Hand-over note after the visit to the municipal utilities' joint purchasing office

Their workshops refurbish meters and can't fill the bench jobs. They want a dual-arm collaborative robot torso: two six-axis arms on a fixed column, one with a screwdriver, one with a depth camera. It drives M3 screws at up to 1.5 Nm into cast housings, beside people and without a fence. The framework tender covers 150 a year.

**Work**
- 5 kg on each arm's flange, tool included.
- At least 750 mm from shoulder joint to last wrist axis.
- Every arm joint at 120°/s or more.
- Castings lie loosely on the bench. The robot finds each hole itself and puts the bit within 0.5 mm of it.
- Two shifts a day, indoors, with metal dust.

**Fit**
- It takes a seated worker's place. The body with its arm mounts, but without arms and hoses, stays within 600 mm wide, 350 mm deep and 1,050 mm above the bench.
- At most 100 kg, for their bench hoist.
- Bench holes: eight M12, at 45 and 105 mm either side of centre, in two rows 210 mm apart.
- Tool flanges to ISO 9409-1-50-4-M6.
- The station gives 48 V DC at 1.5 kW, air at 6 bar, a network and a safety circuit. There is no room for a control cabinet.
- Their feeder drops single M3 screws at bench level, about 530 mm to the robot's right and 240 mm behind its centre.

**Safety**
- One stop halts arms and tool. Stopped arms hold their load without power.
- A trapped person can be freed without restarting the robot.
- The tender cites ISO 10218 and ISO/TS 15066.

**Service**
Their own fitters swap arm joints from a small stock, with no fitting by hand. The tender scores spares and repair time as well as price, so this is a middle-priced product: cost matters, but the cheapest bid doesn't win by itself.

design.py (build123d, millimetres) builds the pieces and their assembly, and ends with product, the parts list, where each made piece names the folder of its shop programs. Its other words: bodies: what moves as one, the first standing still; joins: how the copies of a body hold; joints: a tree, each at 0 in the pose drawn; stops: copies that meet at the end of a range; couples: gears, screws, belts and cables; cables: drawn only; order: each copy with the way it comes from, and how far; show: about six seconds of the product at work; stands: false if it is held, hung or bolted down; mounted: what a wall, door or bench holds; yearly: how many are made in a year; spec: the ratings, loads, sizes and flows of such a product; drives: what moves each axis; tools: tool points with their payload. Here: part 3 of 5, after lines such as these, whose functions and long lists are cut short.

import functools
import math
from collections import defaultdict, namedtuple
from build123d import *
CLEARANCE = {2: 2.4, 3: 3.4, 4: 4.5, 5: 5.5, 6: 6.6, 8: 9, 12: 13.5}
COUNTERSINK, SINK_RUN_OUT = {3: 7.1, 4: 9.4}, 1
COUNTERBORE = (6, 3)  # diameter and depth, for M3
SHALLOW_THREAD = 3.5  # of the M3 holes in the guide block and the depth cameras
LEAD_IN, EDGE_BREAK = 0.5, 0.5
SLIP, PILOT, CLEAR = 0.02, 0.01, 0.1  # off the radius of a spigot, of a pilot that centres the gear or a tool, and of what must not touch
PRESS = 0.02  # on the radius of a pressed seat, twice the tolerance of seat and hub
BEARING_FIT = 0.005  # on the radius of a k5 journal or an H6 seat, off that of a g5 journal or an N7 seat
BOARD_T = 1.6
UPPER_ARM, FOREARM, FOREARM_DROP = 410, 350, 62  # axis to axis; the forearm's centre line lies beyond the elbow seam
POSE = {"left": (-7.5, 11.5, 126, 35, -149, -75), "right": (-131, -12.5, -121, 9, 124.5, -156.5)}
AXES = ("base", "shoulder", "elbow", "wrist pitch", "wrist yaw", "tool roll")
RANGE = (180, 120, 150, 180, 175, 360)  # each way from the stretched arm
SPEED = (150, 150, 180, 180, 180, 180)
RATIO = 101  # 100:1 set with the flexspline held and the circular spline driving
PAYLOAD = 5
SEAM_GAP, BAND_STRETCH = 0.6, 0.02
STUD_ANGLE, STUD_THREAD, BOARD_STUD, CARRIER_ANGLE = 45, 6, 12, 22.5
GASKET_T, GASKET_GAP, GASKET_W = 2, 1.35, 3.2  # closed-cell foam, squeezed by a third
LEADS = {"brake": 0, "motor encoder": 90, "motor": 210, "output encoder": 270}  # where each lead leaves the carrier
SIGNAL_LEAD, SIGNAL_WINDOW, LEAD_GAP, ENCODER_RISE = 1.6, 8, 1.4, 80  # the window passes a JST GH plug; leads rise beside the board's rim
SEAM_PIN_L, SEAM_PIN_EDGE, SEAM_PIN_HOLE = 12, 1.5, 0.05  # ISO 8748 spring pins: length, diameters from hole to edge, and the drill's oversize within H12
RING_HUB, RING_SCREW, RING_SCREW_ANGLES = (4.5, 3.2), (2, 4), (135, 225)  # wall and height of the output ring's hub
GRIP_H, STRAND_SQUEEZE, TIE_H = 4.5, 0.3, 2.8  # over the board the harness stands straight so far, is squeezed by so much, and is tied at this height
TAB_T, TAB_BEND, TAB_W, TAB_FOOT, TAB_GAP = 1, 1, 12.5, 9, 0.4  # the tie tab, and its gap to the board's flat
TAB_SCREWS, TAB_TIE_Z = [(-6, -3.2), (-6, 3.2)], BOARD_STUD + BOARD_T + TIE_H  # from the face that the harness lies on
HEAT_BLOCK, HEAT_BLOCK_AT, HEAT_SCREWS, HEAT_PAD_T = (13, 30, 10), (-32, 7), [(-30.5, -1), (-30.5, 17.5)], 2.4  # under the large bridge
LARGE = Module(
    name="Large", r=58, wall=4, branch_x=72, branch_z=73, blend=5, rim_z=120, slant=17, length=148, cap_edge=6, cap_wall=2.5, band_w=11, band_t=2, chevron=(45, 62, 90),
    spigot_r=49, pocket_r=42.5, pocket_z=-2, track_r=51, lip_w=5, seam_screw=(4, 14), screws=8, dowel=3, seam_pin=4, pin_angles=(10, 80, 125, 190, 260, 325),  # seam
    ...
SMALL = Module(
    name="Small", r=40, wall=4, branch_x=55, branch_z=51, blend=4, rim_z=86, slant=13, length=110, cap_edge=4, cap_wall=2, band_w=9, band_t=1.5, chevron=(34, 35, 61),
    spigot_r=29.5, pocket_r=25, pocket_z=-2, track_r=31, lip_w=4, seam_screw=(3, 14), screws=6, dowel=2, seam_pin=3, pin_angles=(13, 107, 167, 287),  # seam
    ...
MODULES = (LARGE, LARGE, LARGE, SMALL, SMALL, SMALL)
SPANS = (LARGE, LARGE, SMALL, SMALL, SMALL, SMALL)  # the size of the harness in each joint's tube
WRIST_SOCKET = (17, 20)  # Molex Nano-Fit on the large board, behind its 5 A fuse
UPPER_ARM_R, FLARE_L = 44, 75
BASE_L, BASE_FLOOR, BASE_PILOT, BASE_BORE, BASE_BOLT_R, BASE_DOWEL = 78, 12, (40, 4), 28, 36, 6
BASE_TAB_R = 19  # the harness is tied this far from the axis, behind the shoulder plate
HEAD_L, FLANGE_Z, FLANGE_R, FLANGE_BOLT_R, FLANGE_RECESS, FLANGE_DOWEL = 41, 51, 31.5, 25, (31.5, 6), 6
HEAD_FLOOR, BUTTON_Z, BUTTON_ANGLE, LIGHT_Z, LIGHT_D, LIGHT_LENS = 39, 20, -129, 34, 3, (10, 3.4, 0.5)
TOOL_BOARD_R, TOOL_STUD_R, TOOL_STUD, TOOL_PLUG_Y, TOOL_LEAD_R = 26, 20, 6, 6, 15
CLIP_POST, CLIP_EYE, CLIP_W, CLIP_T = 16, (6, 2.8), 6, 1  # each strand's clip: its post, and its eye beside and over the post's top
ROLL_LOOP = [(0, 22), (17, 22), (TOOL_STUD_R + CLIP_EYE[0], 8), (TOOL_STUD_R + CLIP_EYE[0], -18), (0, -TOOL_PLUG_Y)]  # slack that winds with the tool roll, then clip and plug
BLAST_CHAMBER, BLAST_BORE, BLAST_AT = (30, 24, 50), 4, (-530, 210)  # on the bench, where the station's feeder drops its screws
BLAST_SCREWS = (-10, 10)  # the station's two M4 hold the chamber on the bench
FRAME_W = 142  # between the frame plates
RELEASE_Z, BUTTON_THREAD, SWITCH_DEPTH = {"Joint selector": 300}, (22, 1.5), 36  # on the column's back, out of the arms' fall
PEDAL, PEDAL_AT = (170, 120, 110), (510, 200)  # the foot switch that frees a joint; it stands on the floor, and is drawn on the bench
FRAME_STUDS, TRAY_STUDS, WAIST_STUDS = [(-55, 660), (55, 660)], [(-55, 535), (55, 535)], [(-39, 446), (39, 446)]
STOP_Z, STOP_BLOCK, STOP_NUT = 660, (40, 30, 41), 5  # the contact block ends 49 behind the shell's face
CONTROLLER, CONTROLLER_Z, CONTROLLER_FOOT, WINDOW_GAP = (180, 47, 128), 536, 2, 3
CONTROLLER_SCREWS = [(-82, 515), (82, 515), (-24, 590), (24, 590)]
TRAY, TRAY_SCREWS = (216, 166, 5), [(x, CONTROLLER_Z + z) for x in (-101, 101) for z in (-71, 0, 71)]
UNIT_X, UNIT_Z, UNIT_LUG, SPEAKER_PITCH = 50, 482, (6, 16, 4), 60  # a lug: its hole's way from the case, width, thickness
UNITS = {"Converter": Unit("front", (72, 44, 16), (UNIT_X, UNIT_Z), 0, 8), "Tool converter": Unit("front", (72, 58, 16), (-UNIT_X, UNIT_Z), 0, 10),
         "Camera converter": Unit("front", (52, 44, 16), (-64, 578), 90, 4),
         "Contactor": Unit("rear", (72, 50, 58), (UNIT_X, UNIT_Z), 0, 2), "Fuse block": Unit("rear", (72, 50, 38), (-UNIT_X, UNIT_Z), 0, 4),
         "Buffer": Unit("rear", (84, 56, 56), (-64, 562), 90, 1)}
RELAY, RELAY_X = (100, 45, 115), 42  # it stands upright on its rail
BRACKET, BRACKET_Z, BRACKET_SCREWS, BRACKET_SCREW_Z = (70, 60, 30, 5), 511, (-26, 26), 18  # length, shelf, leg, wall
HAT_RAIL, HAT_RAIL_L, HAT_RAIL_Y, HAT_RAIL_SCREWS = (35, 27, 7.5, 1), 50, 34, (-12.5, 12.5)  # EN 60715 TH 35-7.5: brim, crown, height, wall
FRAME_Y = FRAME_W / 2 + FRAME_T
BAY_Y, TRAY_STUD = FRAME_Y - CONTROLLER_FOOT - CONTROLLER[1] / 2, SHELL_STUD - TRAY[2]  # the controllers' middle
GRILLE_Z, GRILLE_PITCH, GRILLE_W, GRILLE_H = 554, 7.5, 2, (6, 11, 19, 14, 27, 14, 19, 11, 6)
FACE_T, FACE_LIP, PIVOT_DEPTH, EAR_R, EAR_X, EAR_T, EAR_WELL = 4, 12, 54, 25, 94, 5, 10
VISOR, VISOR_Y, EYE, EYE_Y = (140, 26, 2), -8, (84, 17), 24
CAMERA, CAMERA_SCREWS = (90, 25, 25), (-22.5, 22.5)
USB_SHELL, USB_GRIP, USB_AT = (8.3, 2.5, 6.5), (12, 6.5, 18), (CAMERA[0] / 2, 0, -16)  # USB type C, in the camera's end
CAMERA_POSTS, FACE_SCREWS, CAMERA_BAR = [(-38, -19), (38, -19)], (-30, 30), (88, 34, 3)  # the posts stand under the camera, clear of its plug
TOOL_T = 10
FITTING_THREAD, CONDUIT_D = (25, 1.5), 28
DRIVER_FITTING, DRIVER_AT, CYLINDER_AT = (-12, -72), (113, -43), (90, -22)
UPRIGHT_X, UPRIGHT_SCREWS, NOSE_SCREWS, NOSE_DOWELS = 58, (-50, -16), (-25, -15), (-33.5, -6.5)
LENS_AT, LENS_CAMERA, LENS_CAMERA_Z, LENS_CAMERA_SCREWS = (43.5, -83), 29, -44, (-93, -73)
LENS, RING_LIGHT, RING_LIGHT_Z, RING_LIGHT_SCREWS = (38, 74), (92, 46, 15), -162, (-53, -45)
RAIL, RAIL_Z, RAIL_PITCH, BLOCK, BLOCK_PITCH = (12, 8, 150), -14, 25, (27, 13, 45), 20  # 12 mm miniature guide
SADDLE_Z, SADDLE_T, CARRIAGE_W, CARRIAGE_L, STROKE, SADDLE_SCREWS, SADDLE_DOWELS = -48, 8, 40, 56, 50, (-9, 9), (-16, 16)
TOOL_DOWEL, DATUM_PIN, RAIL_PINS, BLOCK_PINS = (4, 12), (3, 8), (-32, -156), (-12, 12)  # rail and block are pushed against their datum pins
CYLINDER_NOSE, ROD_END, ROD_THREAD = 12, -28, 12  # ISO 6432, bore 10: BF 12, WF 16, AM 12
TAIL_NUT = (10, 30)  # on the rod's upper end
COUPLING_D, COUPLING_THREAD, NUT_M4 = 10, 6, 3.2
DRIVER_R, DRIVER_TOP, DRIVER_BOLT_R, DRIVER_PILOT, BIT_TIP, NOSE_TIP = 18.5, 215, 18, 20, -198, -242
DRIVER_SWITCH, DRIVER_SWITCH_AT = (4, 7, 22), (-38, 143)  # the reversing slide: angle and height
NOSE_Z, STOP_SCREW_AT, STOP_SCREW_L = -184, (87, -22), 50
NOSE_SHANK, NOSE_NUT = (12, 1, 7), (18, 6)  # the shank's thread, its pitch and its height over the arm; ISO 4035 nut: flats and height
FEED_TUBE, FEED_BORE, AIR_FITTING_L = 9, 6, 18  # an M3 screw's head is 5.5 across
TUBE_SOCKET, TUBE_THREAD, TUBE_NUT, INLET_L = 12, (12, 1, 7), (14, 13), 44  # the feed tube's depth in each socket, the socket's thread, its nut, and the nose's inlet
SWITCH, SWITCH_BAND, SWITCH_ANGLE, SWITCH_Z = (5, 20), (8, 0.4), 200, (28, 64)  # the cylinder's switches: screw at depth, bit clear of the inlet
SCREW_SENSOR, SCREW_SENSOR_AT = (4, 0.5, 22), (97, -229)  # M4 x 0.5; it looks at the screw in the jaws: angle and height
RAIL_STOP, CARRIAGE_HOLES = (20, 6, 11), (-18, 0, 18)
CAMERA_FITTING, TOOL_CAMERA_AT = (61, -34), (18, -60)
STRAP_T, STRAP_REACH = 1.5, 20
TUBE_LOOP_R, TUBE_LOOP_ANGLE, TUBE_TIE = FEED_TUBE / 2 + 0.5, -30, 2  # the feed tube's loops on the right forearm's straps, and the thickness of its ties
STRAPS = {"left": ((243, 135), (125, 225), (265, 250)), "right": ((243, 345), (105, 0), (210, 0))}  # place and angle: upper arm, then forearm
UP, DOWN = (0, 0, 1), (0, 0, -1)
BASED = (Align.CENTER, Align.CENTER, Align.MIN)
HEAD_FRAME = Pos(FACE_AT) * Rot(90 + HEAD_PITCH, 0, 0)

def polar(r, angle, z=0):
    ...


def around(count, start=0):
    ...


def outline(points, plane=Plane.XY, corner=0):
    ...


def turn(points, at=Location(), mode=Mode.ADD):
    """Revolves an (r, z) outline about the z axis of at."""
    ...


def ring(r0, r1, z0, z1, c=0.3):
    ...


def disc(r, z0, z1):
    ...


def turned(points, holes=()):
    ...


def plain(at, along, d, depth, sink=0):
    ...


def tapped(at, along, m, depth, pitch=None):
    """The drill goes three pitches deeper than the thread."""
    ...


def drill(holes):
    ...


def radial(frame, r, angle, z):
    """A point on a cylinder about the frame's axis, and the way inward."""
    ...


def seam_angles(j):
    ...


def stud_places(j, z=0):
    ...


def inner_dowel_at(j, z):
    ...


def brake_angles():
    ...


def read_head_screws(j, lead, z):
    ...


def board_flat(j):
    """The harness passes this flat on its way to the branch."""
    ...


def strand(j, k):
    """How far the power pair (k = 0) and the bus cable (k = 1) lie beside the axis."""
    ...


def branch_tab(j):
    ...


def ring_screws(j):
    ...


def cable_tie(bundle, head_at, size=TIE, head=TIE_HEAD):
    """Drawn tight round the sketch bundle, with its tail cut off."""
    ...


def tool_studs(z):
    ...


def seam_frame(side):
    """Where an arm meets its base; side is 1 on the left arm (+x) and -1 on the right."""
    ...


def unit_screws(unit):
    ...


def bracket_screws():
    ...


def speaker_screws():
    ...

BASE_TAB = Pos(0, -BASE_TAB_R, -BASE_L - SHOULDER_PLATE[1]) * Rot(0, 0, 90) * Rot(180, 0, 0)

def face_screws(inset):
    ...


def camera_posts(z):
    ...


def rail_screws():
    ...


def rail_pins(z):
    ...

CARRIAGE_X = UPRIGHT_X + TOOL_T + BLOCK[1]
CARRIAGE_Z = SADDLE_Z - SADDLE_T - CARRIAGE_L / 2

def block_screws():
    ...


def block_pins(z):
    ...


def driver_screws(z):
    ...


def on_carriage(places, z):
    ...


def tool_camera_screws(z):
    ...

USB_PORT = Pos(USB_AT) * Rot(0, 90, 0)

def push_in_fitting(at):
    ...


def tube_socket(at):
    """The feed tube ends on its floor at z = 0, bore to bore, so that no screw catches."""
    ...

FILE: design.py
def make_tube_nut():
    """Screwed down to z = 0 on a socket, it closes its ferrule on the feed tube."""
    (size, length), (m, _, thread_l), grip = TUBE_NUT, TUBE_THREAD, FEED_TUBE / 2 - 0.1
    return turned([(m / 2, -thread_l), (size / 2, -thread_l, 0.3), (size / 2, length - thread_l, 1.5), (grip, length - thread_l, 0.3), (grip, 0), (m / 2, 0)])


BLAST_FRAME, BLAST_INLET = Pos(*BLAST_AT, BLAST_CHAMBER[1] / 2) * Rot(90, 0, 0), Pos(0, 0, -BLAST_CHAMBER[2] - 2) * Rot(180, 0, 0)


def make_blast_chamber():
    """A screw drops in at the top. The blast behind it shuts a flap in that mouth and drives it along +z into the tube."""
    width, height, length = BLAST_CHAMBER
    with BuildPart() as chamber:
        with Locations(BLAST_INLET.position):
            Box(*BLAST_CHAMBER, align=BASED)
        tube_socket(Location())
        push_in_fitting(BLAST_INLET)
        turn([(0, 0), (FEED_BORE / 2, 0), (FEED_BORE / 2, 8 - length), (BLAST_BORE / 2, 6 - length), (BLAST_BORE / 2, -length - 2), (0, -length - 2)], mode=Mode.SUBTRACT)
        turn(disc(FEED_BORE / 2, height / 2, width), Pos(0, 0, -length / 3) * Rot(-145, 0, 0), Mode.SUBTRACT)
        drill([plain((x, height / 2, -2 - length / 2), (0, -1, 0), CLEARANCE[4], height + 0.5) for x in BLAST_SCREWS])
    return chamber.part


def make_unit(name):
    """Switchgear or a converter in a panel case with two lugs; it stands on z = 0."""
    (length, width, height), ribs, (reach, lug_w, lug_t) = UNITS[name].size, UNITS[name].ribs, UNIT_LUG
    with BuildPart() as unit:
        Box(length, width, height, align=BASED)
        Box(length + 2 * reach + 10, lug_w, lug_t, align=BASED)
        with Locations((0, 0, height)), GridLocations(length / (ribs + 1), 1, ribs, 1):
            Box(3, width - 16, 4, mode=Mode.SUBTRACT)
        drill([plain((s * (length / 2 + reach), 0, lug_t), DOWN, CLEARANCE[4], lug_t) for s in (1, -1)])
    return unit.part


def make_hat_rail():
    brim, crown, height, wall = HAT_RAIL
    half = [(crown / 2, 0), (crown / 2, height - wall), (brim / 2, height - wall), (brim / 2, height), (crown / 2 - wall, height), (crown / 2 - wall, wall)]
    with BuildPart() as rail:
        extrude(outline(half + [(-x, z) for x, z in reversed(half)], Plane.XZ), amount=HAT_RAIL_L / 2, both=True)
        drill([plain((0, y, wall), DOWN, CLEARANCE[4], wall) for y in HAT_RAIL_SCREWS])
    return rail.part


def make_safety_relay():
    """It stands on the rail's brim at z = 0, and its spring clip grips both edges. The terminals lie on the steps at its ends."""
    (length, width, height), (brim, _, _, wall) = RELAY, HAT_RAIL
    half = [(brim / 2, 0), (brim / 2, 2 * PRESS - wall), (brim / 2 - 2, 2 * PRESS - wall), (brim / 2 - 1, -4), (length / 2, -4), (length / 2, height - 20), (length / 2 - 14, height - 20), (length / 2 - 14, height)]
    with BuildPart() as relay:
        extrude(outline(half + [(-x, z) for x, z in reversed(half)], Plane.XZ), amount=width / 2, both=True)
    return relay.part


def make_speaker():
    with BuildPart() as speaker:
        turn([(0, 0), (25, 0), (25, 22), (22, 22), (8, 15), (0, 17)])
        Box(SPEAKER_PITCH + 10, 12, UNIT_LUG[2], align=BASED)
        drill([plain((s * SPEAKER_PITCH / 2, 0, 0), UP, CLEARANCE[4], UNIT_LUG[2]) for s in (1, -1)])
    return speaker.part


def make_stop_button():
    stem = BUTTON_THREAD[0] / 2
    return turned([(0, -18), (stem, -18, 0.8), (stem, 0), (15, 0), (15, 8), (9, 8), (9, 14), (20, 14), (20, 24, 4), (0, 26)])


def make_stop_contacts():
    """Two blocks side by side on a carrier that screws on the button's stem, behind its nut."""
    _, height, depth = STOP_BLOCK
    with BuildPart() as block:
        Box(*STOP_BLOCK, align=BASED)
        with Locations((0, 0, 14)):
            Box(2, height, depth, align=BASED, mode=Mode.SUBTRACT)
        turn(disc(BUTTON_THREAD[0] / 2, 0, 11), mode=Mode.SUBTRACT)
    return block.part


def panel_switch(front):
    """The threaded body of a 22 mm switch; front is the outline of what stands before the panel."""
    stem = BUTTON_THREAD[0] / 2
    turn([(0, -SWITCH_DEPTH), (10, -SWITCH_DEPTH), (10, -14), (stem, -14), (stem, 0), (15, 0), *front])


def make_foot_switch():
    """It stands on z = 0. The lead enters at -x and the foot at +x, under a hood that keeps all else off the pedal."""
    length, width, height = PEDAL
    with BuildPart() as switch:
        Box(*PEDAL, align=BASED)
        fillet(switch.edges().filter_by(Axis.Z).group_by(Axis.X)[0], 20)
        with Locations((25, 0, 10)):
            Box(length, width - 10, height - 15, align=BASED, mode=Mode.SUBTRACT)
        with Locations((-10, 0, 10)):  # pedal
            Box(100, 80, 15, align=BASED)
    return switch.part


def make_joint_selector():
    with BuildPart() as selector:
        panel_switch([(15, 5, 0.8), (11, 5), (11, 9, 0.8), (0, 9)])
        with Locations((0, 0, 8)):
            Box(6, 20, 11, align=BASED)
    return selector.part


def make_panel_socket():
    return turned([(0, -14), (10, -14), (10, 0), (14, 0), (14, 6), (11.5, 6), (11.5, 22, 0.8), (9, 22), (9, 8), (0, 8)])


def make_conduit_fitting():
    with BuildPart() as fitting:
        turn([(9.5, -9), (FITTING_THREAD[0] / 2, -9, 0.8), (FITTING_THREAD[0] / 2, 0), (19, 0), (19, 9), (21, 11), (21, 29), (17, 35), (CONDUIT_D / 2 + 0.3, 35), (CONDUIT_D / 2 + 0.3, 8), (9.5, 8)])
        with Locations((0, 0, 20)), PolarLocations(21.5, 12):
            Box(3, 4, 22, mode=Mode.SUBTRACT)
    return fitting.part


def make_strap(r, width):
    """A strap round a link, with an eye for the conduit along +x."""
    with BuildPart() as strap:
        with BuildSketch():
            Circle(r + STRAP_T)
            with Locations((r + STRAP_REACH, 0)):
                Circle(CONDUIT_D / 2 + 1 + STRAP_T)
            with Locations((r + 3, 0)):
                Rectangle(8, 2 * STRAP_T)
            Circle(r, mode=Mode.SUBTRACT)
            with Locations((r + STRAP_REACH, 0)):
                Circle(CONDUIT_D / 2 + 1, mode=Mode.SUBTRACT)
        extrude(amount=width / 2, both=True)
    return strap.part


def make_tube_loop():
    """Sewn on a strap's eye. The feed tube slides in it."""
    return turned(ring(TUBE_LOOP_R, TUBE_LOOP_R + STRAP_T, -7, 7))


def make_guide_rail():
    with BuildPart() as rail:
        Box(RAIL[0], RAIL[2], RAIL[1], align=BASED)
        with Locations((RAIL[0] / 2, 0, 5.5), (-RAIL[0] / 2, 0, 5.5)):
            Box(2, RAIL[2], 2, mode=Mode.SUBTRACT)
        with Locations((0, 0, RAIL[1])), GridLocations(1, RAIL_PITCH, 1, len(rail_screws())):
            CounterBoreHole(1.75, 3, 4.5)
    return rail.part


def make_rail_stop():
    """Pushed on the rail's upper end, it keeps the block from running off."""
    with BuildPart() as stop:
        Box(*RAIL_STOP, align=BASED)
        fillet(stop.edges().filter_by(Axis.Y).group_by(Axis.Z)[-1], 1.5)
        Box(RAIL[0] - 0.4, RAIL_STOP[1], RAIL[1], align=BASED, mode=Mode.SUBTRACT)
    return stop.part


def block_holes():
    return [tapped((*at, BLOCK[1]), DOWN, 3, SHALLOW_THREAD) for at in block_screws()]


def make_guide_block():
    with BuildPart() as block:
        with Locations((0, 0, 3)):
            Box(BLOCK[0], BLOCK[2], BLOCK[1] - 3, align=BASED)
        Box(RAIL[0] + 0.1, BLOCK[2], RAIL[1] + 0.05, align=BASED, mode=Mode.SUBTRACT)
        with Locations((RAIL[0] / 2, 0, 5.5), (-RAIL[0] / 2, 0, 5.5)):
            Box(1.9, BLOCK[2], 1.9)
        drill(block_holes())
    return block.part


CYLINDER_L, BARREL_R = STROKE + 42, 6


def cylinder_ports():
    """Rod end and cap end, M5."""
    return [tapped(*radial(Location(), 7.5, angle, z), 5, 4) for angle, z in ((-110, 9), (35, CYLINDER_L - 8))]


def make_air_fitting():
    return turned([(1, -3.5), (2.5, -3.5, 0.3), (2.5, 0), (4.8, 0), (4.8, AIR_FITTING_L, 0.5), (3, AIR_FITTING_L), (3, 4), (1, 4)])


def make_cylinder_barrel():
    top = CYLINDER_L
    return turned([(2.05, -CYLINDER_NOSE), (6, -CYLINDER_NOSE, 0.5), (6, 0), (7.5, 0), (7.5, 16), (BARREL_R, 16), (BARREL_R, top - 16), (7.5, top - 16), (7.5, top, 1), (2.05, top), (2.05, top - 14), (5, top - 14),
                   (5, top - 22 - STROKE), (2.05, top - 22 - STROKE)], cylinder_ports())


def make_cylinder_switch():
    """It lies along the barrel, and feels the piston's magnet."""
    with BuildPart() as switch:
        with Locations((BARREL_R + SWITCH[0] / 2, 0, 0)):
            Cylinder(SWITCH[0] / 2, SWITCH[1])
    return switch.part


def make_switch_band():
    r = SWITCH[0] / 2
    touch = math.degrees(math.acos((BARREL_R - r) / (BARREL_R + r)))
    with BuildSketch() as bundle:
        Circle(BARREL_R)
        with Locations((BARREL_R + r, 0)):
            Circle(r)
        Polygon(polar(BARREL_R, -touch), *(X * (BARREL_R + r) + polar(r, a) for a in (-touch, touch)), polar(BARREL_R, touch), align=None)
    return cable_tie(bundle.sketch, Rot(0, 0, -110) * Pos(BARREL_R + 0.1, 0, 0), SWITCH_BAND, (4, 6, SWITCH_BAND[0]))


def make_cylinder_rod():
    top, nut, (size, length) = CYLINDER_L - 14, CYLINDER_L + STROKE + 1, TAIL_NUT
    return turned([(0, ROD_END), (2, ROD_END, 0.3), (2, top - 8), (4.95, top - 8), (4.95, top), (2, top), (2, nut), (size / 2 + 1, nut, 0.5), (size / 2 + 1, nut + 6), (size / 2, nut + 6),
                   (size / 2, nut + length, 1), (0, nut + length)])


COUPLING_TOP, COUPLING_NECK, COUPLING_END = ROD_END + COUPLING_THREAD, SADDLE_Z + NUT_M4 + 2, SADDLE_Z - SADDLE_T + 0.5


def make_rod_coupling():
    """Lets the rod follow the guide without side load."""
    r = COUPLING_D / 2
    return turned([(0, COUPLING_END), (2, COUPLING_END, 0.3), (2, COUPLING_NECK), (r, COUPLING_NECK, 1), (r, ROD_END, 1), (3.5, ROD_END), (3.5, COUPLING_TOP), (2, COUPLING_TOP), (2, ROD_END - 1), (0, ROD_END - 1)])


def driver_holes():
    return [tapped(polar(DRIVER_BOLT_R, a, SADDLE_Z), UP, 4, 6) for a in around(3, 30)]


def make_screwdriver():
    z, r = SADDLE_Z, DRIVER_R
    with BuildPart() as driver:
        turn([(0, z + 30), (5.05, z + 30), (5.05, z - 12), (DRIVER_PILOT / 2 - SLIP, z - 12, 0.5), (DRIVER_PILOT / 2 - SLIP, z), (DRIVER_BOLT_R + 4, z), (DRIVER_BOLT_R + 4, z + 6),
              (13, z + 6), (13, z + 18), (r - 0.5, z + 18), (r - 0.5, 135), (r, 137), (r, 174), (r - 1, 174), (r - 1, 178), (r, 178), (r, DRIVER_TOP, 3), (7, DRIVER_TOP),
              (7, DRIVER_TOP + 22), (0, DRIVER_TOP + 22)])
        with Locations(Rot(0, 0, DRIVER_SWITCH_AT[0]) * Pos(r, 0, DRIVER_SWITCH_AT[1])):
            Box(*DRIVER_SWITCH)
        drill(driver_holes())
    return driver.part


def make_spindle():
    z = SADDLE_Z
    return turned([(0, BIT_TIP), (2, BIT_TIP + 4), (2, z - 44), (3.5, z - 44), (3.5, z - 38), (6, z - 38, 1), (6, z - 22), (5, z - 22), (5, z + 29.9), (0, z + 29.9)])


NOSE_INLET = Pos(0, 0, NOSE_Z - 37) * Rot(0, 0, -35) * Rot(0, 30, 0) * Pos(0, 0, INLET_L)


def sensor_hole():
    m, pitch, _ = SCREW_SENSOR
    return tapped(*radial(Location(), 9, *SCREW_SENSOR_AT), m, 7, pitch)


def make_nose():
    """Its shank slips through the arm with the inlet facing the feed tube, and a nut draws its collar tight."""
    z, top, r, sensor = NOSE_Z - SADDLE_T, NOSE_Z + NOSE_SHANK[2], NOSE_SHANK[0] / 2, sensor_hole()
    with BuildPart() as nose:
        turn([(0, top), (r, top, 0.5), (r, NOSE_Z), (r - SLIP, NOSE_Z), (r - SLIP, z),
              (10, z), (10, z - 8), (7.5, z - 8), (7.5, z - 28), (5, z - 31), (5, NOSE_TIP + 5), (3.8, NOSE_TIP), (0, NOSE_TIP)])
        turn(disc(FEED_TUBE / 2, 4 - INLET_L, -1), NOSE_INLET)
        turn(disc(3.5, 0, 7), Plane(sensor.at, z_dir=sensor.along).location)
        turn(disc(FEED_BORE / 2 + 0.1, NOSE_TIP, top), mode=Mode.SUBTRACT)
        turn(disc(FEED_BORE / 2, -INLET_L, 0), NOSE_INLET, Mode.SUBTRACT)
        tube_socket(NOSE_INLET)
        drill([sensor])
    return nose.part

def make_screw_sensor():
    """With its lock nut on the nose's boss at z = 0."""
    m, _, length = SCREW_SENSOR
    return turned([(0, -5.5), (m / 2, -5.5, 0.3), (m / 2, 0), (3.5, 0), (3.5, 2), (m / 2, 2), (m / 2, length - 5.5), (0, length - 5.5)])


def lens_camera_holes():
    return [tapped((LENS_CAMERA / 2, y - LENS_AT[1], -LENS_CAMERA / 2), (-1, 0, 0), 3, 6) for y in LENS_CAMERA_SCREWS]


def make_lens_camera():
    r, top = LENS[0] / 2, -LENS_CAMERA
    with BuildPart() as camera:
        with Locations((0, 0, top)):
            Box(LENS_CAMERA, LENS_CAMERA, LENS_CAMERA, align=BASED)
        with Locations((-6, 0, 0)):
            Box(12, 16, 28, align=BASED)
        turn(disc(5, 0, 22), Pos(7, 0, 0))
        turn([(0, top), (14, top), (14, top - 4), (r, top - 6), (r, top - 15), (r - 1, top - 15), (r - 1, top - 19), (r, top - 19), (r, top - 36), (r - 1, top - 36), (r - 1, top - 39),
              (r, top - 39), (r, top - 56), (r - 1.5, top - 56), (r - 1.5, top - LENS[1]), (r - 4, top - LENS[1]), (0, top - LENS[1] + 4)])
        drill(lens_camera_holes())
    return camera.part


def make_ring_light():
    outside, bore, height = RING_LIGHT
    return turned([(bore / 2, 0), (outside / 2, 0, 0.8), (outside / 2, -height, 0.8), (bore / 2, -height)],
                  [plain((UPRIGHT_X + TOOL_T / 2 - LENS_AT[0], y - LENS_AT[1], 0), DOWN, CLEARANCE[3], height) for y in RING_LIGHT_SCREWS])


# ================================================================ standard parts
def screw(head, m, length, key, socket_z):
    with BuildPart() as part:
        turn([(0, -length), (m / 2, -length, 0.1 * m), *head])
        if key:
            with BuildSketch(Plane.XY.offset(socket_z)):
                RegularPolygon(key / 2, 6, major_radius=False)
            extrude(amount=m, mode=Mode.SUBTRACT)
    return part.part


def make_cap_screw(m, length):
    head, key = {2: (3.8, 1.5), 3: (5.5, 2.5), 4: (7, 3), 5: (8.5, 4), 6: (10, 5), 8: (13, 6)}[m]
    return screw([(m / 2, 0), (head / 2, 0), (head / 2, m, 0.1 * m), (0, m)], m, length, key, 0.45 * m)


def make_button_screw(m, length):
    r, key = 0.95 * m, {3: 2, 4: 2.5, 5: 3}[m]
    return screw([(m / 2, 0), (r, 0), (r, 0.1 * m), (0.75 * m, 0.36 * m), (0.4 * m, 0.55 * m), (0, 0.55 * m)], m, length, key, 0.2 * m)


def make_countersunk_screw(m, length):
    return screw([(m / 2, -0.62 * m), (1.12 * m, 0), (0, 0)], m, length, {3: 2, 4: 2.5}[m], -0.44 * m)


def make_tapping_screw(length):
    return turned([(0, -length), (0.3, -length), (1.45, 2.3 - length), (1.45, 0), (2.75, 0), (2.75, 2.4, 1), (0, 2.4)])


def make_dowel(d, length):
    return turned([(0, 0), (d / 2, 0, 0.1 * d), (d / 2, length, 0.1 * d), (0, length)])


def make_seam_pin(d):
    """The coil is 0.15 to 0.3 over its nominal size when free."""
    r, bore = (d + SEAM_PIN_HOLE) / 2 + PRESS, d / 4
    return turned([(bore, 0), (r, 0, 0.3), (r, -SEAM_PIN_L, 0.3), (bore, -SEAM_PIN_L)])


def make_set_screw(m, length):
    return screw([(m / 2, 0), (0, 0)], m, length, 0.45 * m, -0.5 * m)


def make_nut(m, flats, height):
    with BuildPart() as nut:
        with BuildSketch():
            RegularPolygon(flats / 2, 6, major_radius=False)
            Circle(m / 2, mode=Mode.SUBTRACT)
        extrude(amount=height)
    return nut.part


def stud_depth(m, length):
    return min(2 * m + 1, length - 0.6)


def make_stud(m, length):
    with BuildPart() as stud:
        with BuildSketch():
            RegularPolygon({3: 5.5, 5: 8}[m] / 2, 6, major_radius=False)
        extrude(amount=length)
        turn([(0, -STUD_THREAD), (m / 2, -STUD_THREAD, 0.3), (m / 2, 0), (0, 0)])
        turn(disc(m / 2, length - stud_depth(m, length), length), mode=Mode.SUBTRACT)
    return stud.part


# ================================================================ where everything sits, and the order of assembly
PLACES, BODIES, STANDARD = defaultdict(list), defaultdict(list, torso=[]), {}
JOINS, JOINTS, COUPLES, DRIVES, TOOLS, CABLES, ORDER = [], [], [], [], [], [], []
X, Y, Z = Vector(1, 0, 0), Vector(0, 1, 0), Vector(0, 0, 1)
SCREWS = {"Cap": "ISO4762", "Button": "ISO7380", "Countersunk": "ISO10642", "Set": "ISO4026"}


def listed(vector):
    return [round(v, 4) for v in vector]


def point(frame, *at):
    return (frame * Pos(*at)).position


def heading(frame, way):
    return (point(frame, Vector(way)) - frame.position).normalized()


class Group:
    """Pieces that are put together aside. Places and ways are given in its frame."""

    def __init__(self, name, frame=Location(), body="torso"):
        self.name, self.frame, self.body, self.steps = name, frame, body, []

    def place(self, piece, at=Location(), body=None):
        PLACES[piece].append(self.frame * at)
        BODIES[body or self.body].append(copy := f"{piece}-{len(PLACES[piece])}")
        return copy

    def step(self, copies, way, travel=200, **words):
        self.steps.append({"put": copies, **({"from": listed(heading(self.frame, way)), "travel": travel} if way and self.steps else {}), **words})
        return copies

    def put(self, piece, at=Location(), way=None, travel=200, body=None, **words):
        return self.step([self.place(piece, at, body)], way, travel, **words)[0]

    def several(self, piece, places, way, travel=200, body=None):
        return self.step([self.place(piece, at, body) for at in places], way, travel)

    def drive_in(self, piece, spots, way, travel=80, body=None):
        """Screws and studs; way is where they come from."""
        return self.several(piece, [Plane(Vector(at), z_dir=way).location for at in spots], way, travel, body)

    def screws(self, kind, size, spots, way, travel=80, body=None):
        STANDARD[piece := f"{kind} screw M{size[0]}x{size[1]}"] = f"{SCREWS[kind]} M{size[0]}x{size[1]}"
        return self.drive_in(piece, spots, way, travel, body)

    def tapping_screws(self, length, spots, way):
        STANDARD[piece := f"Tapping screw 2.9x{length}"] = f"TAPPING 2.9x{length}"
        return self.drive_in(piece, spots, way, 140)

    def dowels(self, d, length, spots, way, into, body=None):
        STANDARD[piece := f"Dowel {d}x{length}"] = f"ISO2338 {d}x{length}"
        JOINS.extend([pin, into, "press"] for pin in self.drive_in(piece, spots, way, 80, body))

    def bearing(self, size, z, way, shaft, seat):
        """shaft and seat: the body that carries each ring."""
        return self.step([self.place(f"Bearing {size[3]} {part}", Pos(0, 0, z), body) for part, body in (("inner", shaft), ("outer", seat))], way)

    def tie_tab(self, at):
        way = heading(at, UP)
        tab = self.put("Tie tab", at, way, 60)
        self.screws("Cap", (2, 6), [point(at, *spot, TAB_T) for spot in TAB_SCREWS], way)
        return tab

    def tie(self, piece, at, round_copy, body=None):
        JOINS.append([self.put(piece, at, body=body, in_place="tied"), round_copy, "tie"])

    def add(self, group, way, travel=250, **words):
        ORDER.append({"group": group.name, "steps": group.steps})
        self.step(["@" + group.name], way, travel, **words)


def cable(d, finish, *corners):
    """A lead along straight runs; each corner (body, point) is rounded to a little over three diameters."""
    spots = [at for _, at in corners]
    ways = [(b - a).normalized() for a, b in zip(spots, spots[1:])]
    through = [(corners[0][0], spots[0], ways[0])]
    for (body, at), before, after in zip(corners[1:], ways, ways[1:]):
        reach = 3.25 * d * math.tan(math.radians(before.get_angle(after)) / 2)
        through += [stop for stop in ((body, at - before * reach, before), (body, at + after * reach, after))[:1 + (reach > 0.15)] if (stop[1] - through[-1][1]).length > 0.3]
    through.append((corners[-1][0], spots[-1], ways[-1]))
    CABLES.append({"d": d, "finish": finish, "through": [[body, listed(at), listed(way)] for body, at, way in through]})


def hose(d, finish, *stops):
    """A hose that hangs in free curves through (body, point) or (body, point, heading). Gives back each point with its heading."""
    ways = [stop[2] if len(stop) > 2 else (stops[k + 1][1] - stop[1]).normalized() + (stop[1] - stops[k - 1][1]).normalized() for k, stop in enumerate(stops)]
    CABLES.append({"d": d, "finish": finish, "through": [[stop[0], listed(stop[1]), listed(way.normalized())] for stop, way in zip(stops, ways)]})
    return [(stop[1], way.normalized()) for stop, way in zip(stops, ways)]


def on(body, frame, *spots):
    return [(body, point(frame, Vector(at))) for at in spots]


Drive = namedtuple("Drive", "j frame output body output_body group housing tube tab")


def joint_module(name, j, frame, output, body, output_body, moves_housing, axis, angle):
    """One joint, built aside. frame carries the housing, output the flange."""
    size, rotor, out = j.name, f"{name} rotor", frame.inverse() * output
    ring_at = lambda r, z, angles, at=Location(): [point(at, polar(r, a, z)) for a in angles]

    spindle = Group(rotor, frame, rotor)
    shaft = spindle.put(f"{size} motor shaft")
    magnets = spindle.put(f"{size} rotor", way=DOWN)
    front = spindle.bearing(j.motor_bearing, j.front_z, DOWN, rotor, body)
    lid = Group(f"{name} adapter", frame, body)
    adapter = lid.put(f"{size} adapter plate")
    shaft_seal = lid.put(f"{size} shaft seal", Pos(0, 0, j.shaft_seal_z) * Rot(180, 0, 0), DOWN)
    lid.put(f"{size} wave spring", Pos(0, 0, j.spring_z), UP)
    motor = Group(f"{name} motor", frame, body)
    cartridge = motor.put(f"{size} motor cartridge")
    sleeve = motor.put(f"{size} lead sleeve", Pos(polar(j.motor_lead[1], LEADS["motor"])), UP, 80)
    stator = motor.put(f"{size} stator", way=DOWN)
    rear = motor.bearing(j.fixed_bearing, j.rear_z, UP, rotor, body)
    motor.add(spindle, DOWN)  # a sleeve backs the fixed bearing's inner ring while the shaft is pressed in
    motor.add(lid, DOWN)
    # Brake hub and encoder ring are pressed on while the shaft's nose stands on the press table, so no force crosses a bearing.
    _, brake_disc = motor.step([motor.place(f"{size} brake body"), motor.place(f"{size} brake disc", body=rotor)], UP)
    motor.screws("Cap", j.brake_screw, ring_at(j.brake_bolt_r, j.brake_z + j.brake_l, brake_angles()), UP)
    motor_ring = motor.put(f"{size} motor encoder ring", Pos(0, 0, j.motor_ring_z), UP, body=rotor)

    hub = Group(f"{name} output", output, output_body)
    flange = hub.put(f"{size} output flange")
    tube = hub.put(f"{size} cable tube", way=UP)
    tube_seal = hub.put(f"{size} tube seal", Pos(0, 0, j.tube_seal_z), UP)
    hub.dowels(j.dowel, 8 * j.dowel, [inner_dowel_at(j, j.spline_z - 2 * j.dowel)], UP, flange)

    cup = Group(f"{name} carrier", frame, body)
    carrier = cup.put(f"{size} encoder carrier")
    support = cup.bearing(j.tube_bearing, j.deck_z - 1 - j.tube_bearing[2], DOWN, output_body, body)
    for lead, z, seat, way in (("motor encoder", j.carrier_z - j.head_t, j.carrier_z - j.head_t, DOWN), ("output encoder", j.deck_z, j.deck_z + j.head_t, UP)):
        cup.put(f"{size} read head", Pos(0, 0, z) * Rot(0, 0, LEADS[lead]), way, 60)
        cup.screws("Cap", (2, 6), read_head_screws(j, lead, seat), way)

    unit = Group(name, frame, body)
    housing = unit.put(f"{size} housing")
    pin = (j.dowel, {3: 16, 2: 12}[j.dowel])
    unit.dowels(*pin, [polar(j.outer_r, 180, j.seat_z + 2 * j.dowel)], DOWN, housing)
    unit.add(motor, DOWN)
    flexspline = unit.put(f"{size} flexspline", way=DOWN)
    unit.step([unit.place(f"{size} outer race"), unit.place(f"{size} inner race", out, output_body)], DOWN)
    unit.screws("Cap", j.outer_screw, ring_at(j.outer_r, j.bearing_z, seam_angles(j)), DOWN)
    generator = unit.put(f"{size} wave generator", way=DOWN, body=rotor)  # an anvil backs the shaft from the open cap end
    spline = unit.put(f"{size} circular spline", out, DOWN, body=output_body)
    lip_seal = unit.put(f"{size} lip seal", Pos(0, 0, SEAM_GAP + LEAD_IN), DOWN)
    unit.add(hub, DOWN)
    unit.screws("Cap", j.inner_screw, ring_at(j.inner_r, j.pocket_z, around(j.screws), out), DOWN, body=output_body)
    unit.add(cup, UP)
    unit.screws("Cap", j.carrier_screw, ring_at(j.stud_r, j.deck_z, around(4, CARRIER_ANGLE)), UP)
    dial = Pos(0, 0, j.output_ring_z)
    unit.put(f"{size} output encoder ring", dial, UP, body=output_body)
    for hole in ring_screws(j):
        unit.screws("Set", RING_SCREW, [point(dial, hole.at + hole.along * (RING_HUB[0] + BEARING_FIT - RING_SCREW[1]))], -hole.along, 12, output_body)
    if j is LARGE:
        block, top = unit.put("Heat block", Pos(0, 0, j.deck_z), UP), j.deck_z + HEAT_BLOCK[2]
        unit.screws("Cap", (3, 12), [(*at, top - COUNTERBORE[1]) for at in HEAT_SCREWS], UP)
        JOINS.append([unit.put("Heat pad", Pos(0, 0, (top + j.board_z - HEAT_PAD_T) / 2), UP), block, "glue"])
    tab = unit.tie_tab(branch_tab(j))
    unit.drive_in(f"Stud M3x{BOARD_STUD}", stud_places(j, j.deck_z), UP)
    unit.put(f"{size} drive board", Pos(0, 0, j.board_z), UP)
    unit.drive_in(f"Stud M3x{j.cap_stud}", stud_places(j, j.board_z + BOARD_T), UP)

    JOINS.extend([a, b, "glue"] for a, b in ((stator, cartridge), (magnets, shaft), (tube, flange)))
    JOINS.extend([a, b, "press"] for a, b in ((front[0], shaft), (rear[0], shaft), (support[1], carrier), (generator, shaft), (brake_disc, shaft), (motor_ring, shaft),
                                              (shaft_seal, adapter), (tube_seal, flange), (lip_seal, housing), (sleeve, cartridge)))
    line = {"type": "hinge", "at": listed(frame.position), "axis": listed(heading(frame, UP))}
    parent, child = (output_body, body) if moves_housing else (body, output_body)
    JOINTS.extend([{"name": name, "on": parent, "moves": child, **line, "range": [-RANGE[axis] - angle, RANGE[axis] - angle]}, {"name": rotor, "on": body, "moves": rotor, **line}])
    COUPLES.append({"follows": rotor, "drive": name, "ratio": -RATIO if moves_housing else RATIO, "between": [generator, flexspline if moves_housing else spline], "unit": True})
    DRIVES.append({"joint": name, "by": [stator, magnets], "rated": j.rated, "peak": j.peak, "speed": SPEED[axis], "brake": True})
    wire_joint(j, frame, body)
    return Drive(j, frame, output, body, output_body, unit, housing, tube, tab)


def wire_joint(j, frame, body):
    """Each lead comes up through the carrier, passes round the board's rim and drops into its socket on top."""
    top, run, rim, d = j.board_z + BOARD_T, j.board_z - 5.5, j.board_r + LEAD_GAP, j.phase_wire
    for k, (aside, out) in enumerate(((-0.52 * d, -0.3 * d), (0, 0.6 * d), (0.52 * d, -0.3 * d))):
        r, arch, (x, y) = j.motor_lead[1] + out, top + j.motor_plug_h + out, j.motor_socket
        rise = on(body, frame * Rot(0, 0, LEADS["motor"]), (r, aside, j.stator_z + j.stator_l), (r, aside, run - out), (rim + out, aside, run - out), (rim + out, aside, arch))
        cable(d, "orange plastic", *rise, *on(body, frame, *((x + (k - 1) * 1.1 * d, y, z) for z in (arch, top))))
    arch, head, (x, y) = top + 3.25 * SIGNAL_LEAD + 3, j.deck_z + j.head_t / 2, j.encoder_socket
    for start, rise, socket in (([polar(j.lead_r, LEADS["brake"], z) for z in (j.brake_z + j.brake_l, run)], Vector(board_flat(j) + LEAD_GAP, -0.4 * j.board_r), j.brake_socket),
                                ([polar(j.lead_r, LEADS["motor encoder"], z) for z in (j.carrier_z, run)], polar(rim, ENCODER_RISE), (x, y)),
                                ([polar(j.lead_r + 3.5, LEADS["output encoder"], head)], polar(rim, -ENCODER_RISE), (x, -y))):
        cable(SIGNAL_LEAD, "grey plastic", *on(body, frame, *start, rise + Z * start[-1].Z, rise + Z * arch, (*socket, arch), (*socket, top)))


def close_joint(group, drive, span):
    """Once the harness is threaded and plugged: liner, grommet, ties, gasket and cap. span gives the size of the strands in the tube."""
    j, frame, body, up = drive.j, drive.frame, drive.body, heading(drive.frame, UP)
    JOINS.append([group.put(f"{j.name} tube liner", frame, up, j.length, drive.output_body), drive.tube, "press"])
    grommet = group.put(f"{j.name if span is j else 'Elbow'} harness grommet", frame * Pos(0, 0, j.board_z), up, 30, body)
    group.tie(f"{span.name} grommet tie", frame * Pos(0, 0, j.board_z + BOARD_T + TIE_H), grommet, body)
    group.tie(f"{j.name} tab tie", frame * branch_tab(j) * Pos(0, 0, TAB_TIE_Z), drive.tab, body)
    group.put(f"{j.name} cap gasket", frame * j.rim.offset((GASKET_GAP - GASKET_T) / 2).location, up, 50, body)
    group.put(f"{j.name} cap", frame, up, 50, body)
    group.screws("Button", (3, 8), [point(frame, at) for at in stud_places(j, j.boss_z + j.cap_wall)], up, 30, body)


def close_seam(group, j, frame, body, socket):
    """Radial pins and screws through a socket into the spigot, and the band stretched over them.

    The pins take torque and tilt without play. They go in while the shoulder is held shut, and are driven on into the hollow to open the seam."""
    for angle in j.pin_angles:
        at, inward = radial(frame, j.band_r - 1.5, angle, j.pin_z)
        JOINS.append([*group.drive_in(f"{j.name} seam pin", [at], -inward, 16, body), socket, "press"])
    sunk = (COUNTERSINK[j.seam_screw[0]] - 2.24 * j.seam_screw[0]) / 2
    for angle in seam_angles(j):
        at, inward = radial(frame, j.band_r - sunk, angle, -j.band_w / 2)
        group.screws("Countersunk", j.seam_screw, [at], -inward, 18, body)
    group.put(f"{j.name} seam band", frame, body=body, in_place="opened")  # a closed ring: it waits on the link and is stretched over the screws


def arch_z(j, k):
    return j.board_z + BOARD_T + GRIP_H + 3.25 * j.harness[k]


def on_tab(j, k, z):
    return j.harness[k] / 2, strand(j, k), z


def through_tube(drive, k, span):
    """From its plug through the grommet and down the cable tube to the output flange. At the elbow the thin power pair leaves the fused socket."""
    j, aside = drive.j, strand(span, k)
    twist = heading(drive.frame, X).get_signed_angle(heading(drive.output, X), heading(drive.frame, UP))
    plug = WRIST_SOCKET if span is not j and k == 0 else (0, (1, -1)[k] * j.tube_plug_r)
    return [*on(drive.body, drive.frame, (*plug, j.board_z + BOARD_T), (*plug, arch_z(j, k)), *((0, aside, z) for z in (arch_z(j, k), j.board_z - 2))),
            *on(drive.body, drive.frame, *(polar(aside, 90 + twist * n / 3, j.board_z * (1 - n / 3)) for n in (1, 2))), *on(drive.output_body, drive.output, (0, aside, j.pocket_z))]


def through_branch(drive, k):
    """From its plug along the tie tab, down beside the motor and out of the branch."""
    j, (x, y) = drive.j, (drive.j.branch_plug[0], (1, -1)[k] * drive.j.branch_plug[1])
    return [*on(drive.body, drive.frame, (x, y, j.board_z + BOARD_T), (x, y, arch_z(j, k))),
            *on(drive.body, drive.frame * branch_tab(j), *(on_tab(j, k, z - j.deck_z) for z in (arch_z(j, k), j.branch_z)))]


def build_arm(side, sign):
    q, link = POSE[side], ["torso", *(f"{side} link {n}" for n in range(1, 7))]
    spin = lambda n, more=0: Rot(0, 0, q[n] + more)
    out = [seam_frame(sign)]
    frames = [out[0] * spin(0)]
    out.append(frames[0] * LARGE.branch)
    frames.append(out[1] * spin(1, 180))
    frames.append(frames[1] * Pos(UPPER_ARM, 0, 0) * Rot(0, 0, 180))
    out.append(frames[2] * spin(2, 180))
    frames.append(out[2] * Pos(FOREARM, 0, SMALL.branch_z - FOREARM_DROP) * Rot(0, 180, 0))
    for n in (3, 4, 5):
        out.append(frames[n] * spin(n, 180 * (n == 3)))
        frames.append(out[n] * SMALL.branch.inverse())
    carried = [(1, 0), (2, 1), (2, 3), (3, 4), (4, 5), (5, 6)]  # the links of each housing and its output
    drives = [joint_module(f"{side} {AXES[n]}", MODULES[n], frames[n], out[n], link[a], link[b], a > b, n, q[n] if n < 5 else 0) for n, (a, b) in enumerate(carried)]

    hand = Group(f"{side} tool head", out[5], link[6])
    head = hand.put("Tool head")
    hand.drive_in(f"Stud M3x{TOOL_STUD}", tool_studs(-HEAD_FLOOR), UP)
    board = TOOL_STUD - HEAD_FLOOR + BOARD_T
    hand.put("Tool board", Pos(0, 0, board - BOARD_T), UP)
    hand.drive_in(f"Stud M3x{CLIP_POST}", tool_studs(board), UP)
    for k, piece in enumerate(("Power lead clip", "Bus lead clip")):
        hand.put(piece, Rot(0, 0, 180 * k) * Pos(TOOL_STUD_R, 0, board + CLIP_POST), UP)
    hand.screws("Cap", (3, 6), tool_studs(board + CLIP_POST + 2 * CLIP_T), UP)
    for piece, angle, z in (("Teach button", 0, BUTTON_Z), ("Tool socket", 180, BUTTON_Z)):
        at, inward = radial(Location(), SMALL.r, BUTTON_ANGLE + angle, -z)
        hand.drive_in(piece, [at], -inward, 30)
        for finish, aside in (("red plastic", 0.8), ("black plastic", -0.8)):
            cable(1.4, finish, *on(link[6], out[5] * Rot(0, 0, BUTTON_ANGLE + angle), (24 + angle / 180, aside, -z), (TOOL_LEAD_R, aside, -z), (TOOL_LEAD_R, aside, board)))
    for angle in around(6, BUTTON_ANGLE):
        at, inward = radial(Location(), SMALL.r, angle, -LIGHT_Z)
        JOINS.append([hand.put("Light pipe", Plane(at, x_dir=Z, z_dir=-inward).location, -inward, 30), head, "press"])
    hand.dowels(FLANGE_DOWEL, 14, [polar(FLANGE_BOLT_R, 90, 6 - FLANGE_Z)], DOWN, head)
    TOOLS.append({"on": head, "at": listed(point(out[5], 0, 0, -FLANGE_Z)), "payload_kg": PAYLOAD})

    arm, upper = Group(f"{side} arm"), frames[1] * LARGE.branch
    arm.add(drives[0].group, None)
    arm.add(drives[1].group, heading(out[1], UP), 60)
    close_seam(arm, LARGE, out[1], link[1], drives[0].housing)
    upper_arm = arm.put("Upper arm", upper, heading(upper, UP), 60, link[2])
    close_seam(arm, LARGE, upper, link[2], drives[1].housing)
    arm.add(drives[2].group, heading(upper, UP), 60)
    close_seam(arm, LARGE, frames[2] * LARGE.branch, link[2], drives[2].housing)
    forearm = arm.put("Forearm", out[2], heading(out[2], DOWN), 60, link[3])
    close_seam(arm, LARGE, out[2], link[3], forearm)
    for n in (3, 4, 5):
        arm.add(drives[n].group, heading(frames[n], -X), 60)
        close_seam(arm, SMALL, frames[n] * SMALL.branch, link[n], drives[n].housing)
    arm.add(hand, heading(out[5], DOWN), 60)
    close_seam(arm, SMALL, out[5], link[6], head)
    for drive, span in zip(drives[1:], SPANS[1:]):
        close_joint(arm, drive, span)

    for k, finish in enumerate(("red plastic", "green plastic")):  # each span twists between a grommet and a tie or clip
        big, small, aside, loop_z = LARGE.harness[k], SMALL.harness[k], strand(SMALL, k), board + CLIP_POST + CLIP_EYE[1]
        tubes, branches = [through_tube(drive, k, span) for drive, span in zip(drives, SPANS)], [through_branch(drive, k) for drive in drives]
        tied = on("torso", out[0] * BASE_TAB, (BASE_TAB_R, strand(LARGE, k), -50), on_tab(LARGE, k, 10), on_tab(LARGE, k, 42 - 12 * k))
        port = Vector(sign * CONTROLLER[0] / 2, -sign * (BAY_Y - 9 * (1 - k)), CONTROLLER_Z + 9 + 8 * k)
        cable(big, finish, *tubes[0], *tied, ("torso", Vector(tied[-1][1].X, port.Y, port.Z)), ("torso", port))
        cable(big, finish, *branches[0], *tubes[1][::-1])
        cable(big, finish, *branches[1], *on(link[2], frames[1], (UPPER_ARM / 2, 0, LARGE.branch_z + 2 * strand(LARGE, k))), *branches[2][::-1])
        cable(small, finish, *tubes[2], *on(link[3], out[2], (0, aside, -FOREARM_DROP)), *branches[3][::-1])
        for n in (3, 4):
            cable(small, finish, *tubes[n], *branches[n + 1][::-1])
        cable(small, finish, *tubes[5], *on(link[6], out[5], (0, aside, loop_z)), *on(link[6], out[5] * Rot(0, 0, 180 * k), *((*at, loop_z) for at in ROLL_LOOP), (*ROLL_LOOP[-1], board)))

    straps = []
    for n, (x, angle) in enumerate(STRAPS[side]):
        frame, z, r = (out[2], -FOREARM_DROP, SMALL.r) if n else (frames[1], LARGE.branch_z, UPPER_ARM_R)
        at = frame * Pos(x, 0, z) * Rot(angle, 0, 0) * Plane.YZ.location
        JOINS.append([arm.put("Forearm strap" if n else "Upper arm strap", at, body=link[2 + bool(n)], in_place="wound"), forearm if n else upper_arm, "tie"])
        straight = [(link[2 + bool(n)], point(at, r + STRAP_REACH, 0, z), heading(at, UP)) for z in (-15, 15)]
        straps += straight if n < 2 else on(link[3], at, (r + STRAP_REACH, 0, 0))  # the conduit curves through the last loop
    return arm, drives[0], out[5] * Pos(0, 0, -FLANGE_Z), straps


def build_screwdriver(flange, body):
    tool, slide = Group("screwdriver tool", flange, body), Group("feed slide", flange, "feed slide")
    side, face = Plane.YZ.offset(UPRIGHT_X).location, UPRIGHT_X + TOOL_T
    JOINS.append([tool.put("Driver plate", Pos(0, 0, -TOOL_T)), tool.put("Tool pilot", way=UP), "press"])
    upright, (pin_d, pin_l), half = tool.put("Upright", side, DOWN), DATUM_PIN, TOOL_DOWEL[1] / 2
    tool.dowels(pin_d, pin_l, [point(side, at) for at in rail_pins(TOOL_T + 2.5 - pin_l)], X, upright)
    tool.dowels(*TOOL_DOWEL, [(face - TOOL_T / 2, y, NOSE_Z + half) for y in NOSE_DOWELS], DOWN, upright)
    tool.screws("Cap", (5, 20), [(face - TOOL_T / 2, y, 0) for y in UPRIGHT_SCREWS], UP)
    track = side * Pos(CYLINDER_AT[1], 0, TOOL_T)
    rail = tool.put("Guide rail", track * Pos(0, RAIL_Z - RAIL[2] / 2, 0), X)
    tool.screws("Cap", (3, 10), [(face + RAIL[1] - 4.5, CYLINDER_AT[1], z) for z in rail_screws()], X)
    tool.put("Guide block", track * Pos(0, CARRIAGE_Z, 0), DOWN, body=slide.body)
    JOINS.append([tool.put("Rail stop", track * Pos(0, RAIL_Z - RAIL_STOP[1] / 2, 0), X, 30), rail, "clamp"])
    carriage = slide.put("Carriage", seat := track * Pos(0, CARRIAGE_Z, BLOCK[1]))
    slide.dowels(pin_d, pin_l, [point(seat, at) for at in block_pins(pin_l - 2.5)], -X, carriage)
    slide.dowels(*TOOL_DOWEL, on_carriage(SADDLE_DOWELS, SADDLE_Z - SADDLE_T - half), UP, carriage)
    slide.put("Saddle", Pos(0, 0, SADDLE_Z - SADDLE_T), UP)
    slide.screws("Cap", (4, 16), on_carriage(SADDLE_SCREWS, SADDLE_Z), UP)
    motor = slide.step([slide.place("Screwdriver", Pos(DRIVER_AT)), slide.place("Spindle", Pos(DRIVER_AT), "spindle")], UP)
    slide.screws("Cap", (4, 12), driver_screws(SADDLE_Z - SADDLE_T), DOWN)
    tool.add(slide, X)
    tool.screws("Cap", (3, 10), [(CARRIAGE_X + TOOL_T - COUNTERBORE[1], CYLINDER_AT[1] + y, CARRIAGE_Z + z) for y, z in block_screws()], X, body=slide.body)
    cylinder = Group("feed cylinder", flange * Pos(CYLINDER_AT), body)
    ram = cylinder.step([cylinder.place("Cylinder barrel"), cylinder.place("Cylinder rod", body=slide.body)], None)
    for piece, z in (("Lock nut M4", COUPLING_TOP), ("Rod coupling", 0), ("Lock nut M4", SADDLE_Z)):
        cylinder.put(piece, Pos(0, 0, z), DOWN, 30, slide.body)
    tool.add(cylinder, UP, 300)
    for port in cylinder_ports():
        tool.drive_in("Air fitting", [port.at + CYLINDER_AT], -port.along, 20)
    switches = [Pos(*CYLINDER_AT, z) * Rot(0, 0, SWITCH_ANGLE) for z in SWITCH_Z]
    for at in switches:
        switch, band = tool.put("Cylinder switch", at, heading(at, X), 15), tool.put("Switch band", at, in_place="wound")
        JOINS.extend([band, held, "clamp"] for held in (switch, ram[0]))
    tool.put("Lens camera", Pos(*LENS_AT, LENS_CAMERA_Z), -Y)
    tool.screws("Cap", (3, 14), [(face, y, LENS_CAMERA_Z - LENS_CAMERA / 2) for y in LENS_CAMERA_SCREWS], X)
    tool.put("Ring light", Pos(*LENS_AT, RING_LIGHT_Z), DOWN)
    tool.screws("Cap", (3, 20), [(face - TOOL_T / 2, y, RING_LIGHT_Z - RING_LIGHT[2]) for y in RING_LIGHT_SCREWS], DOWN)
    nose = Group("nose on its arm", flange, body)
    nose.put("Nose arm", Pos(0, 0, NOSE_Z - SADDLE_T))
    nose.put("Nose", Pos(DRIVER_AT), DOWN, 40)
    nose.put("Nose nut", Pos(*DRIVER_AT, NOSE_Z), UP, 30)
    tool.add(nose, DOWN)
    tool.screws("Cap", (4, 16), [(face - TOOL_T / 2, y, NOSE_Z - SADDLE_T) for y in NOSE_SCREWS], DOWN)
    inlet, sensor = Pos(DRIVER_AT) * NOSE_INLET, sensor_hole()
    tool.put("Tube nut", inlet * Pos(0, 0, TUBE_SOCKET), heading(inlet, UP), 20)
    tool.drive_in("Screw sensor", [sensor.at + DRIVER_AT], -sensor.along, 20)
    stop = Group("depth stop", flange * Pos(STOP_SCREW_AT), body)
    stop.drive_in("Depth stop", [(0, 0, CARRIAGE_Z - CARRIAGE_L / 2 - STROKE - STOP_SCREW_L)], DOWN)
    stop.put("Lock nut M5", Pos(0, 0, NOSE_Z - SADDLE_T) * Rot(180, 0, 0), UP, 60)
    tool.add(stop, DOWN, 80)
    tool.put("Conduit fitting", Pos(DRIVER_FITTING), UP)

    line = {"at": listed(point(flange, Vector(DRIVER_AT))), "axis": listed(heading(flange, DOWN))}
    JOINTS.extend([{"name": "feed", "type": "slide", "on": body, "moves": slide.body, **line, "range": [0, STROKE]}, {"name": "bit", "type": "hinge", "on": slide.body, "moves": "spindle", **line}])
    DRIVES.extend([{"joint": "feed", "by": ram, "rated": 34, "peak": 40, "speed": 200, "brake": False}, {"joint": "bit", "by": motor, "rated": 2, "peak": 3, "speed": 6000, "brake": False}])

    at = lambda *spots: on(body, flange, *spots)
    end = lambda spot, way, who=body: (who, point(flange, Vector(spot)), heading(flange, way))
    lift, feed = (end(port.at + CYLINDER_AT - port.along * AIR_FITTING_L, port.along) for port in cylinder_ports())
    hose(6, "#2a62c8 plastic", end((-84, -78, 148), (1, -0.5, -0.3)), *at((-48, -92, 132), (12, -97, 80), (52, -90, 30)), lift)
    hose(6, "#2a62c8 plastic", end((-20, -80, 84), (0.6, -0.5, -0.7)), *at((5, -98, 45), (30, -120, -20), (70, -125, -108), (105, -138, -150), (158, -130, -174), (224, -108, -140), (262, -83, -54), (233, -53, 36), (175, -4, 76)), feed)
    hose(7, "black rubber", end((-62, -78, 122), (-0.1, -0.4, -1)), *at((-58, -94, 72), (-30, -107, 42), (18, -123, 25), (76, -115, 3), (131, -113, -4), (188, -103, 32)),
         *at((221, -83, 127), (218, -63, 230)), *on(slide.body, flange, (170, -50, 300)), end((*DRIVER_AT, DRIVER_TOP + 22), DOWN, slide.body))
    hose(5, "black rubber", end((-7, -78, 54), (1, -0.3, -0.2)), end((LENS_AT[0] - 6, LENS_AT[1], LENS_CAMERA_Z + 28), DOWN))
    hose(4, "black rubber", end((-17, -81, 66), (0.1, -0.8, -0.6)), *at((-10, -100, 38), (0, -112, -40)), end((22, -110, RING_LIGHT_Z), DOWN))
    for switch, way, run in zip(switches, (1, -1), ([(68, -31, 44), (52, -52, 24), (30, -62, 34)], [(70, -28, 49), (55, -40, 46), (48, -58, 22), (28, -68, 32)])):
        hose(2.5, "white plastic", end(point(switch, BARREL_R + SWITCH[0] / 2, 0, way * SWITCH[1] / 2), heading(switch, (1, 0, way))), *at(*run), end((-5, -69 + 2 * way, 52), (-1, -0.2, 0.5)))
    hose(2.5, "white plastic", end(sensor.at + DRIVER_AT - sensor.along * (SCREW_SENSOR[2] - 5.5), -sensor.along),
         *at((92, 8, -212), (51, 10, -150), (2, -20, -119), (-48, -55, -95), (-73, -75, -60), (-46, -78, -36)), end((DRIVER_FITTING[0] - 3, DRIVER_FITTING[1], -12), UP), end((*DRIVER_FITTING, 8), UP))
    return tool


def build_camera_tool(flange, body):
    tool = Group("camera tool", flange, body)
    JOINS.append([tool.put("Camera plate", Pos(0, 0, -TOOL_T)), tool.put("Tool pilot", way=UP), "press"])
    lens = Pos(*TOOL_CAMERA_AT, -TOOL_T - CAMERA[2]) * Rot(180, 0, 0)
    tool.step([tool.place("Depth camera", lens), tool.place("Camera glass", lens)], DOWN)
    tool.screws("Cap", (3, 10), tool_camera_screws(-COUNTERBORE[1]), UP)
    tool.put("Conduit fitting", Pos(CAMERA_FITTING), UP)
    tool.put("Straight USB plug", lens * USB_PORT, X, 20)
    x, y, z = point(lens * USB_PORT, 0, 0, USB_GRIP[2])
    cable(3, "black rubber", *on(body, flange, (*CAMERA_FITTING, 8), (*CAMERA_FITTING, z), (x + 11, CAMERA_FITTING[1], z), (x + 11, y, z), (x, y, z)))
    return tool


def build_head():
    sight = Group("head camera", HEAD_FRAME * Pos(0, EYE_Y, -FACE_T))
    back = -CAMERA[2] - CAMERA_BAR[2]
    sight.put("Camera bar", Pos(0, 0, back))
    sight.step([sight.place("Depth camera"), sight.place("Camera glass")], UP)
    sight.screws("Cap", (3, 6), [(x, 0, back) for x in CAMERA_SCREWS], DOWN)
    sight.put("Angled USB plug", USB_PORT, X, 20)
    mask = Group("face", HEAD_FRAME)
    JOINS.append([mask.put("Face plate"), mask.put("Visor", Pos(0, VISOR_Y, -VISOR[2]), UP), "glue"])
    mask.add(sight, DOWN)
    mask.tapping_screws(9.5, camera_posts(back - FACE_T), DOWN)
    head = Group("head", HEAD_FRAME)
    head.put("Head shell")
    head.add(mask, UP)
    head.tapping_screws(9.5, face_screws(0), -Y)
    return head


HALVES = (("front", Location(), -Y), ("rear", Rot(0, 0, 180), Y))

def build_tray(name, half):
    """Wired on the bench. It comes out with its controller once that side's shell is off."""
    tray, face = Group(f"{name} electrics", half * Plane.XZ.offset(FRAME_Y).location), TRAY[2]
    tray.put("Electrics tray")
    tray.put("Controller", Pos(0, CONTROLLER_Z, BAY_Y - FRAME_Y) * Rot(-90, 0, 0), DOWN)
    tray.screws("Cap", (4, 12), [(*at, face) for at in CONTROLLER_SCREWS], UP)
    units = [(piece, Pos(unit.at) * Rot(0, 0, unit.turn), unit_screws(unit)) for piece, unit in UNITS.items() if unit.tray == name]
    for piece, at, spots in units + [("Speaker", Pos(0, GRILLE_Z), speaker_screws())] * (name == "front"):
        tray.put(piece, Pos(0, 0, face) * at, UP)
        tray.screws("Cap", (4, 8), [(*spot, face + UNIT_LUG[2]) for spot in spots], UP)
    if name == "front":
        tray.drive_in(f"Stud M5x{TRAY_STUD}", [(*at, face) for at in TRAY_STUDS], UP)
        return tray
    corner = Plane((RELAY_X, BRACKET_Z, face), x_dir=-X, z_dir=Y).location
    tray.put("Relay bracket", corner, UP)
    tray.screws("Cap", (4, 10), [(*at, face + BRACKET[3]) for at in bracket_screws()], UP)
    rail = tray.put("Top-hat rail", shelf := corner * Pos(0, HAT_RAIL_Y, BRACKET[3]), Y)
    tray.screws("Cap", (4, 6), [point(shelf, 0, y, HAT_RAIL[3]) for y in HAT_RAIL_SCREWS], Y)
    JOINS.append([tray.put("Safety relay", shelf * Pos(0, 0, HAT_RAIL[2]), UP), rail, "clamp"])
    return tray


def edge_dowels(group, plate, places, z):
    for way in (Y, -Y):
        group.dowels(BASE_DOWEL, 16, [Vector(u, 0, z) + way * (FRAME_W / 2 - 8) for u in places], way, plate)
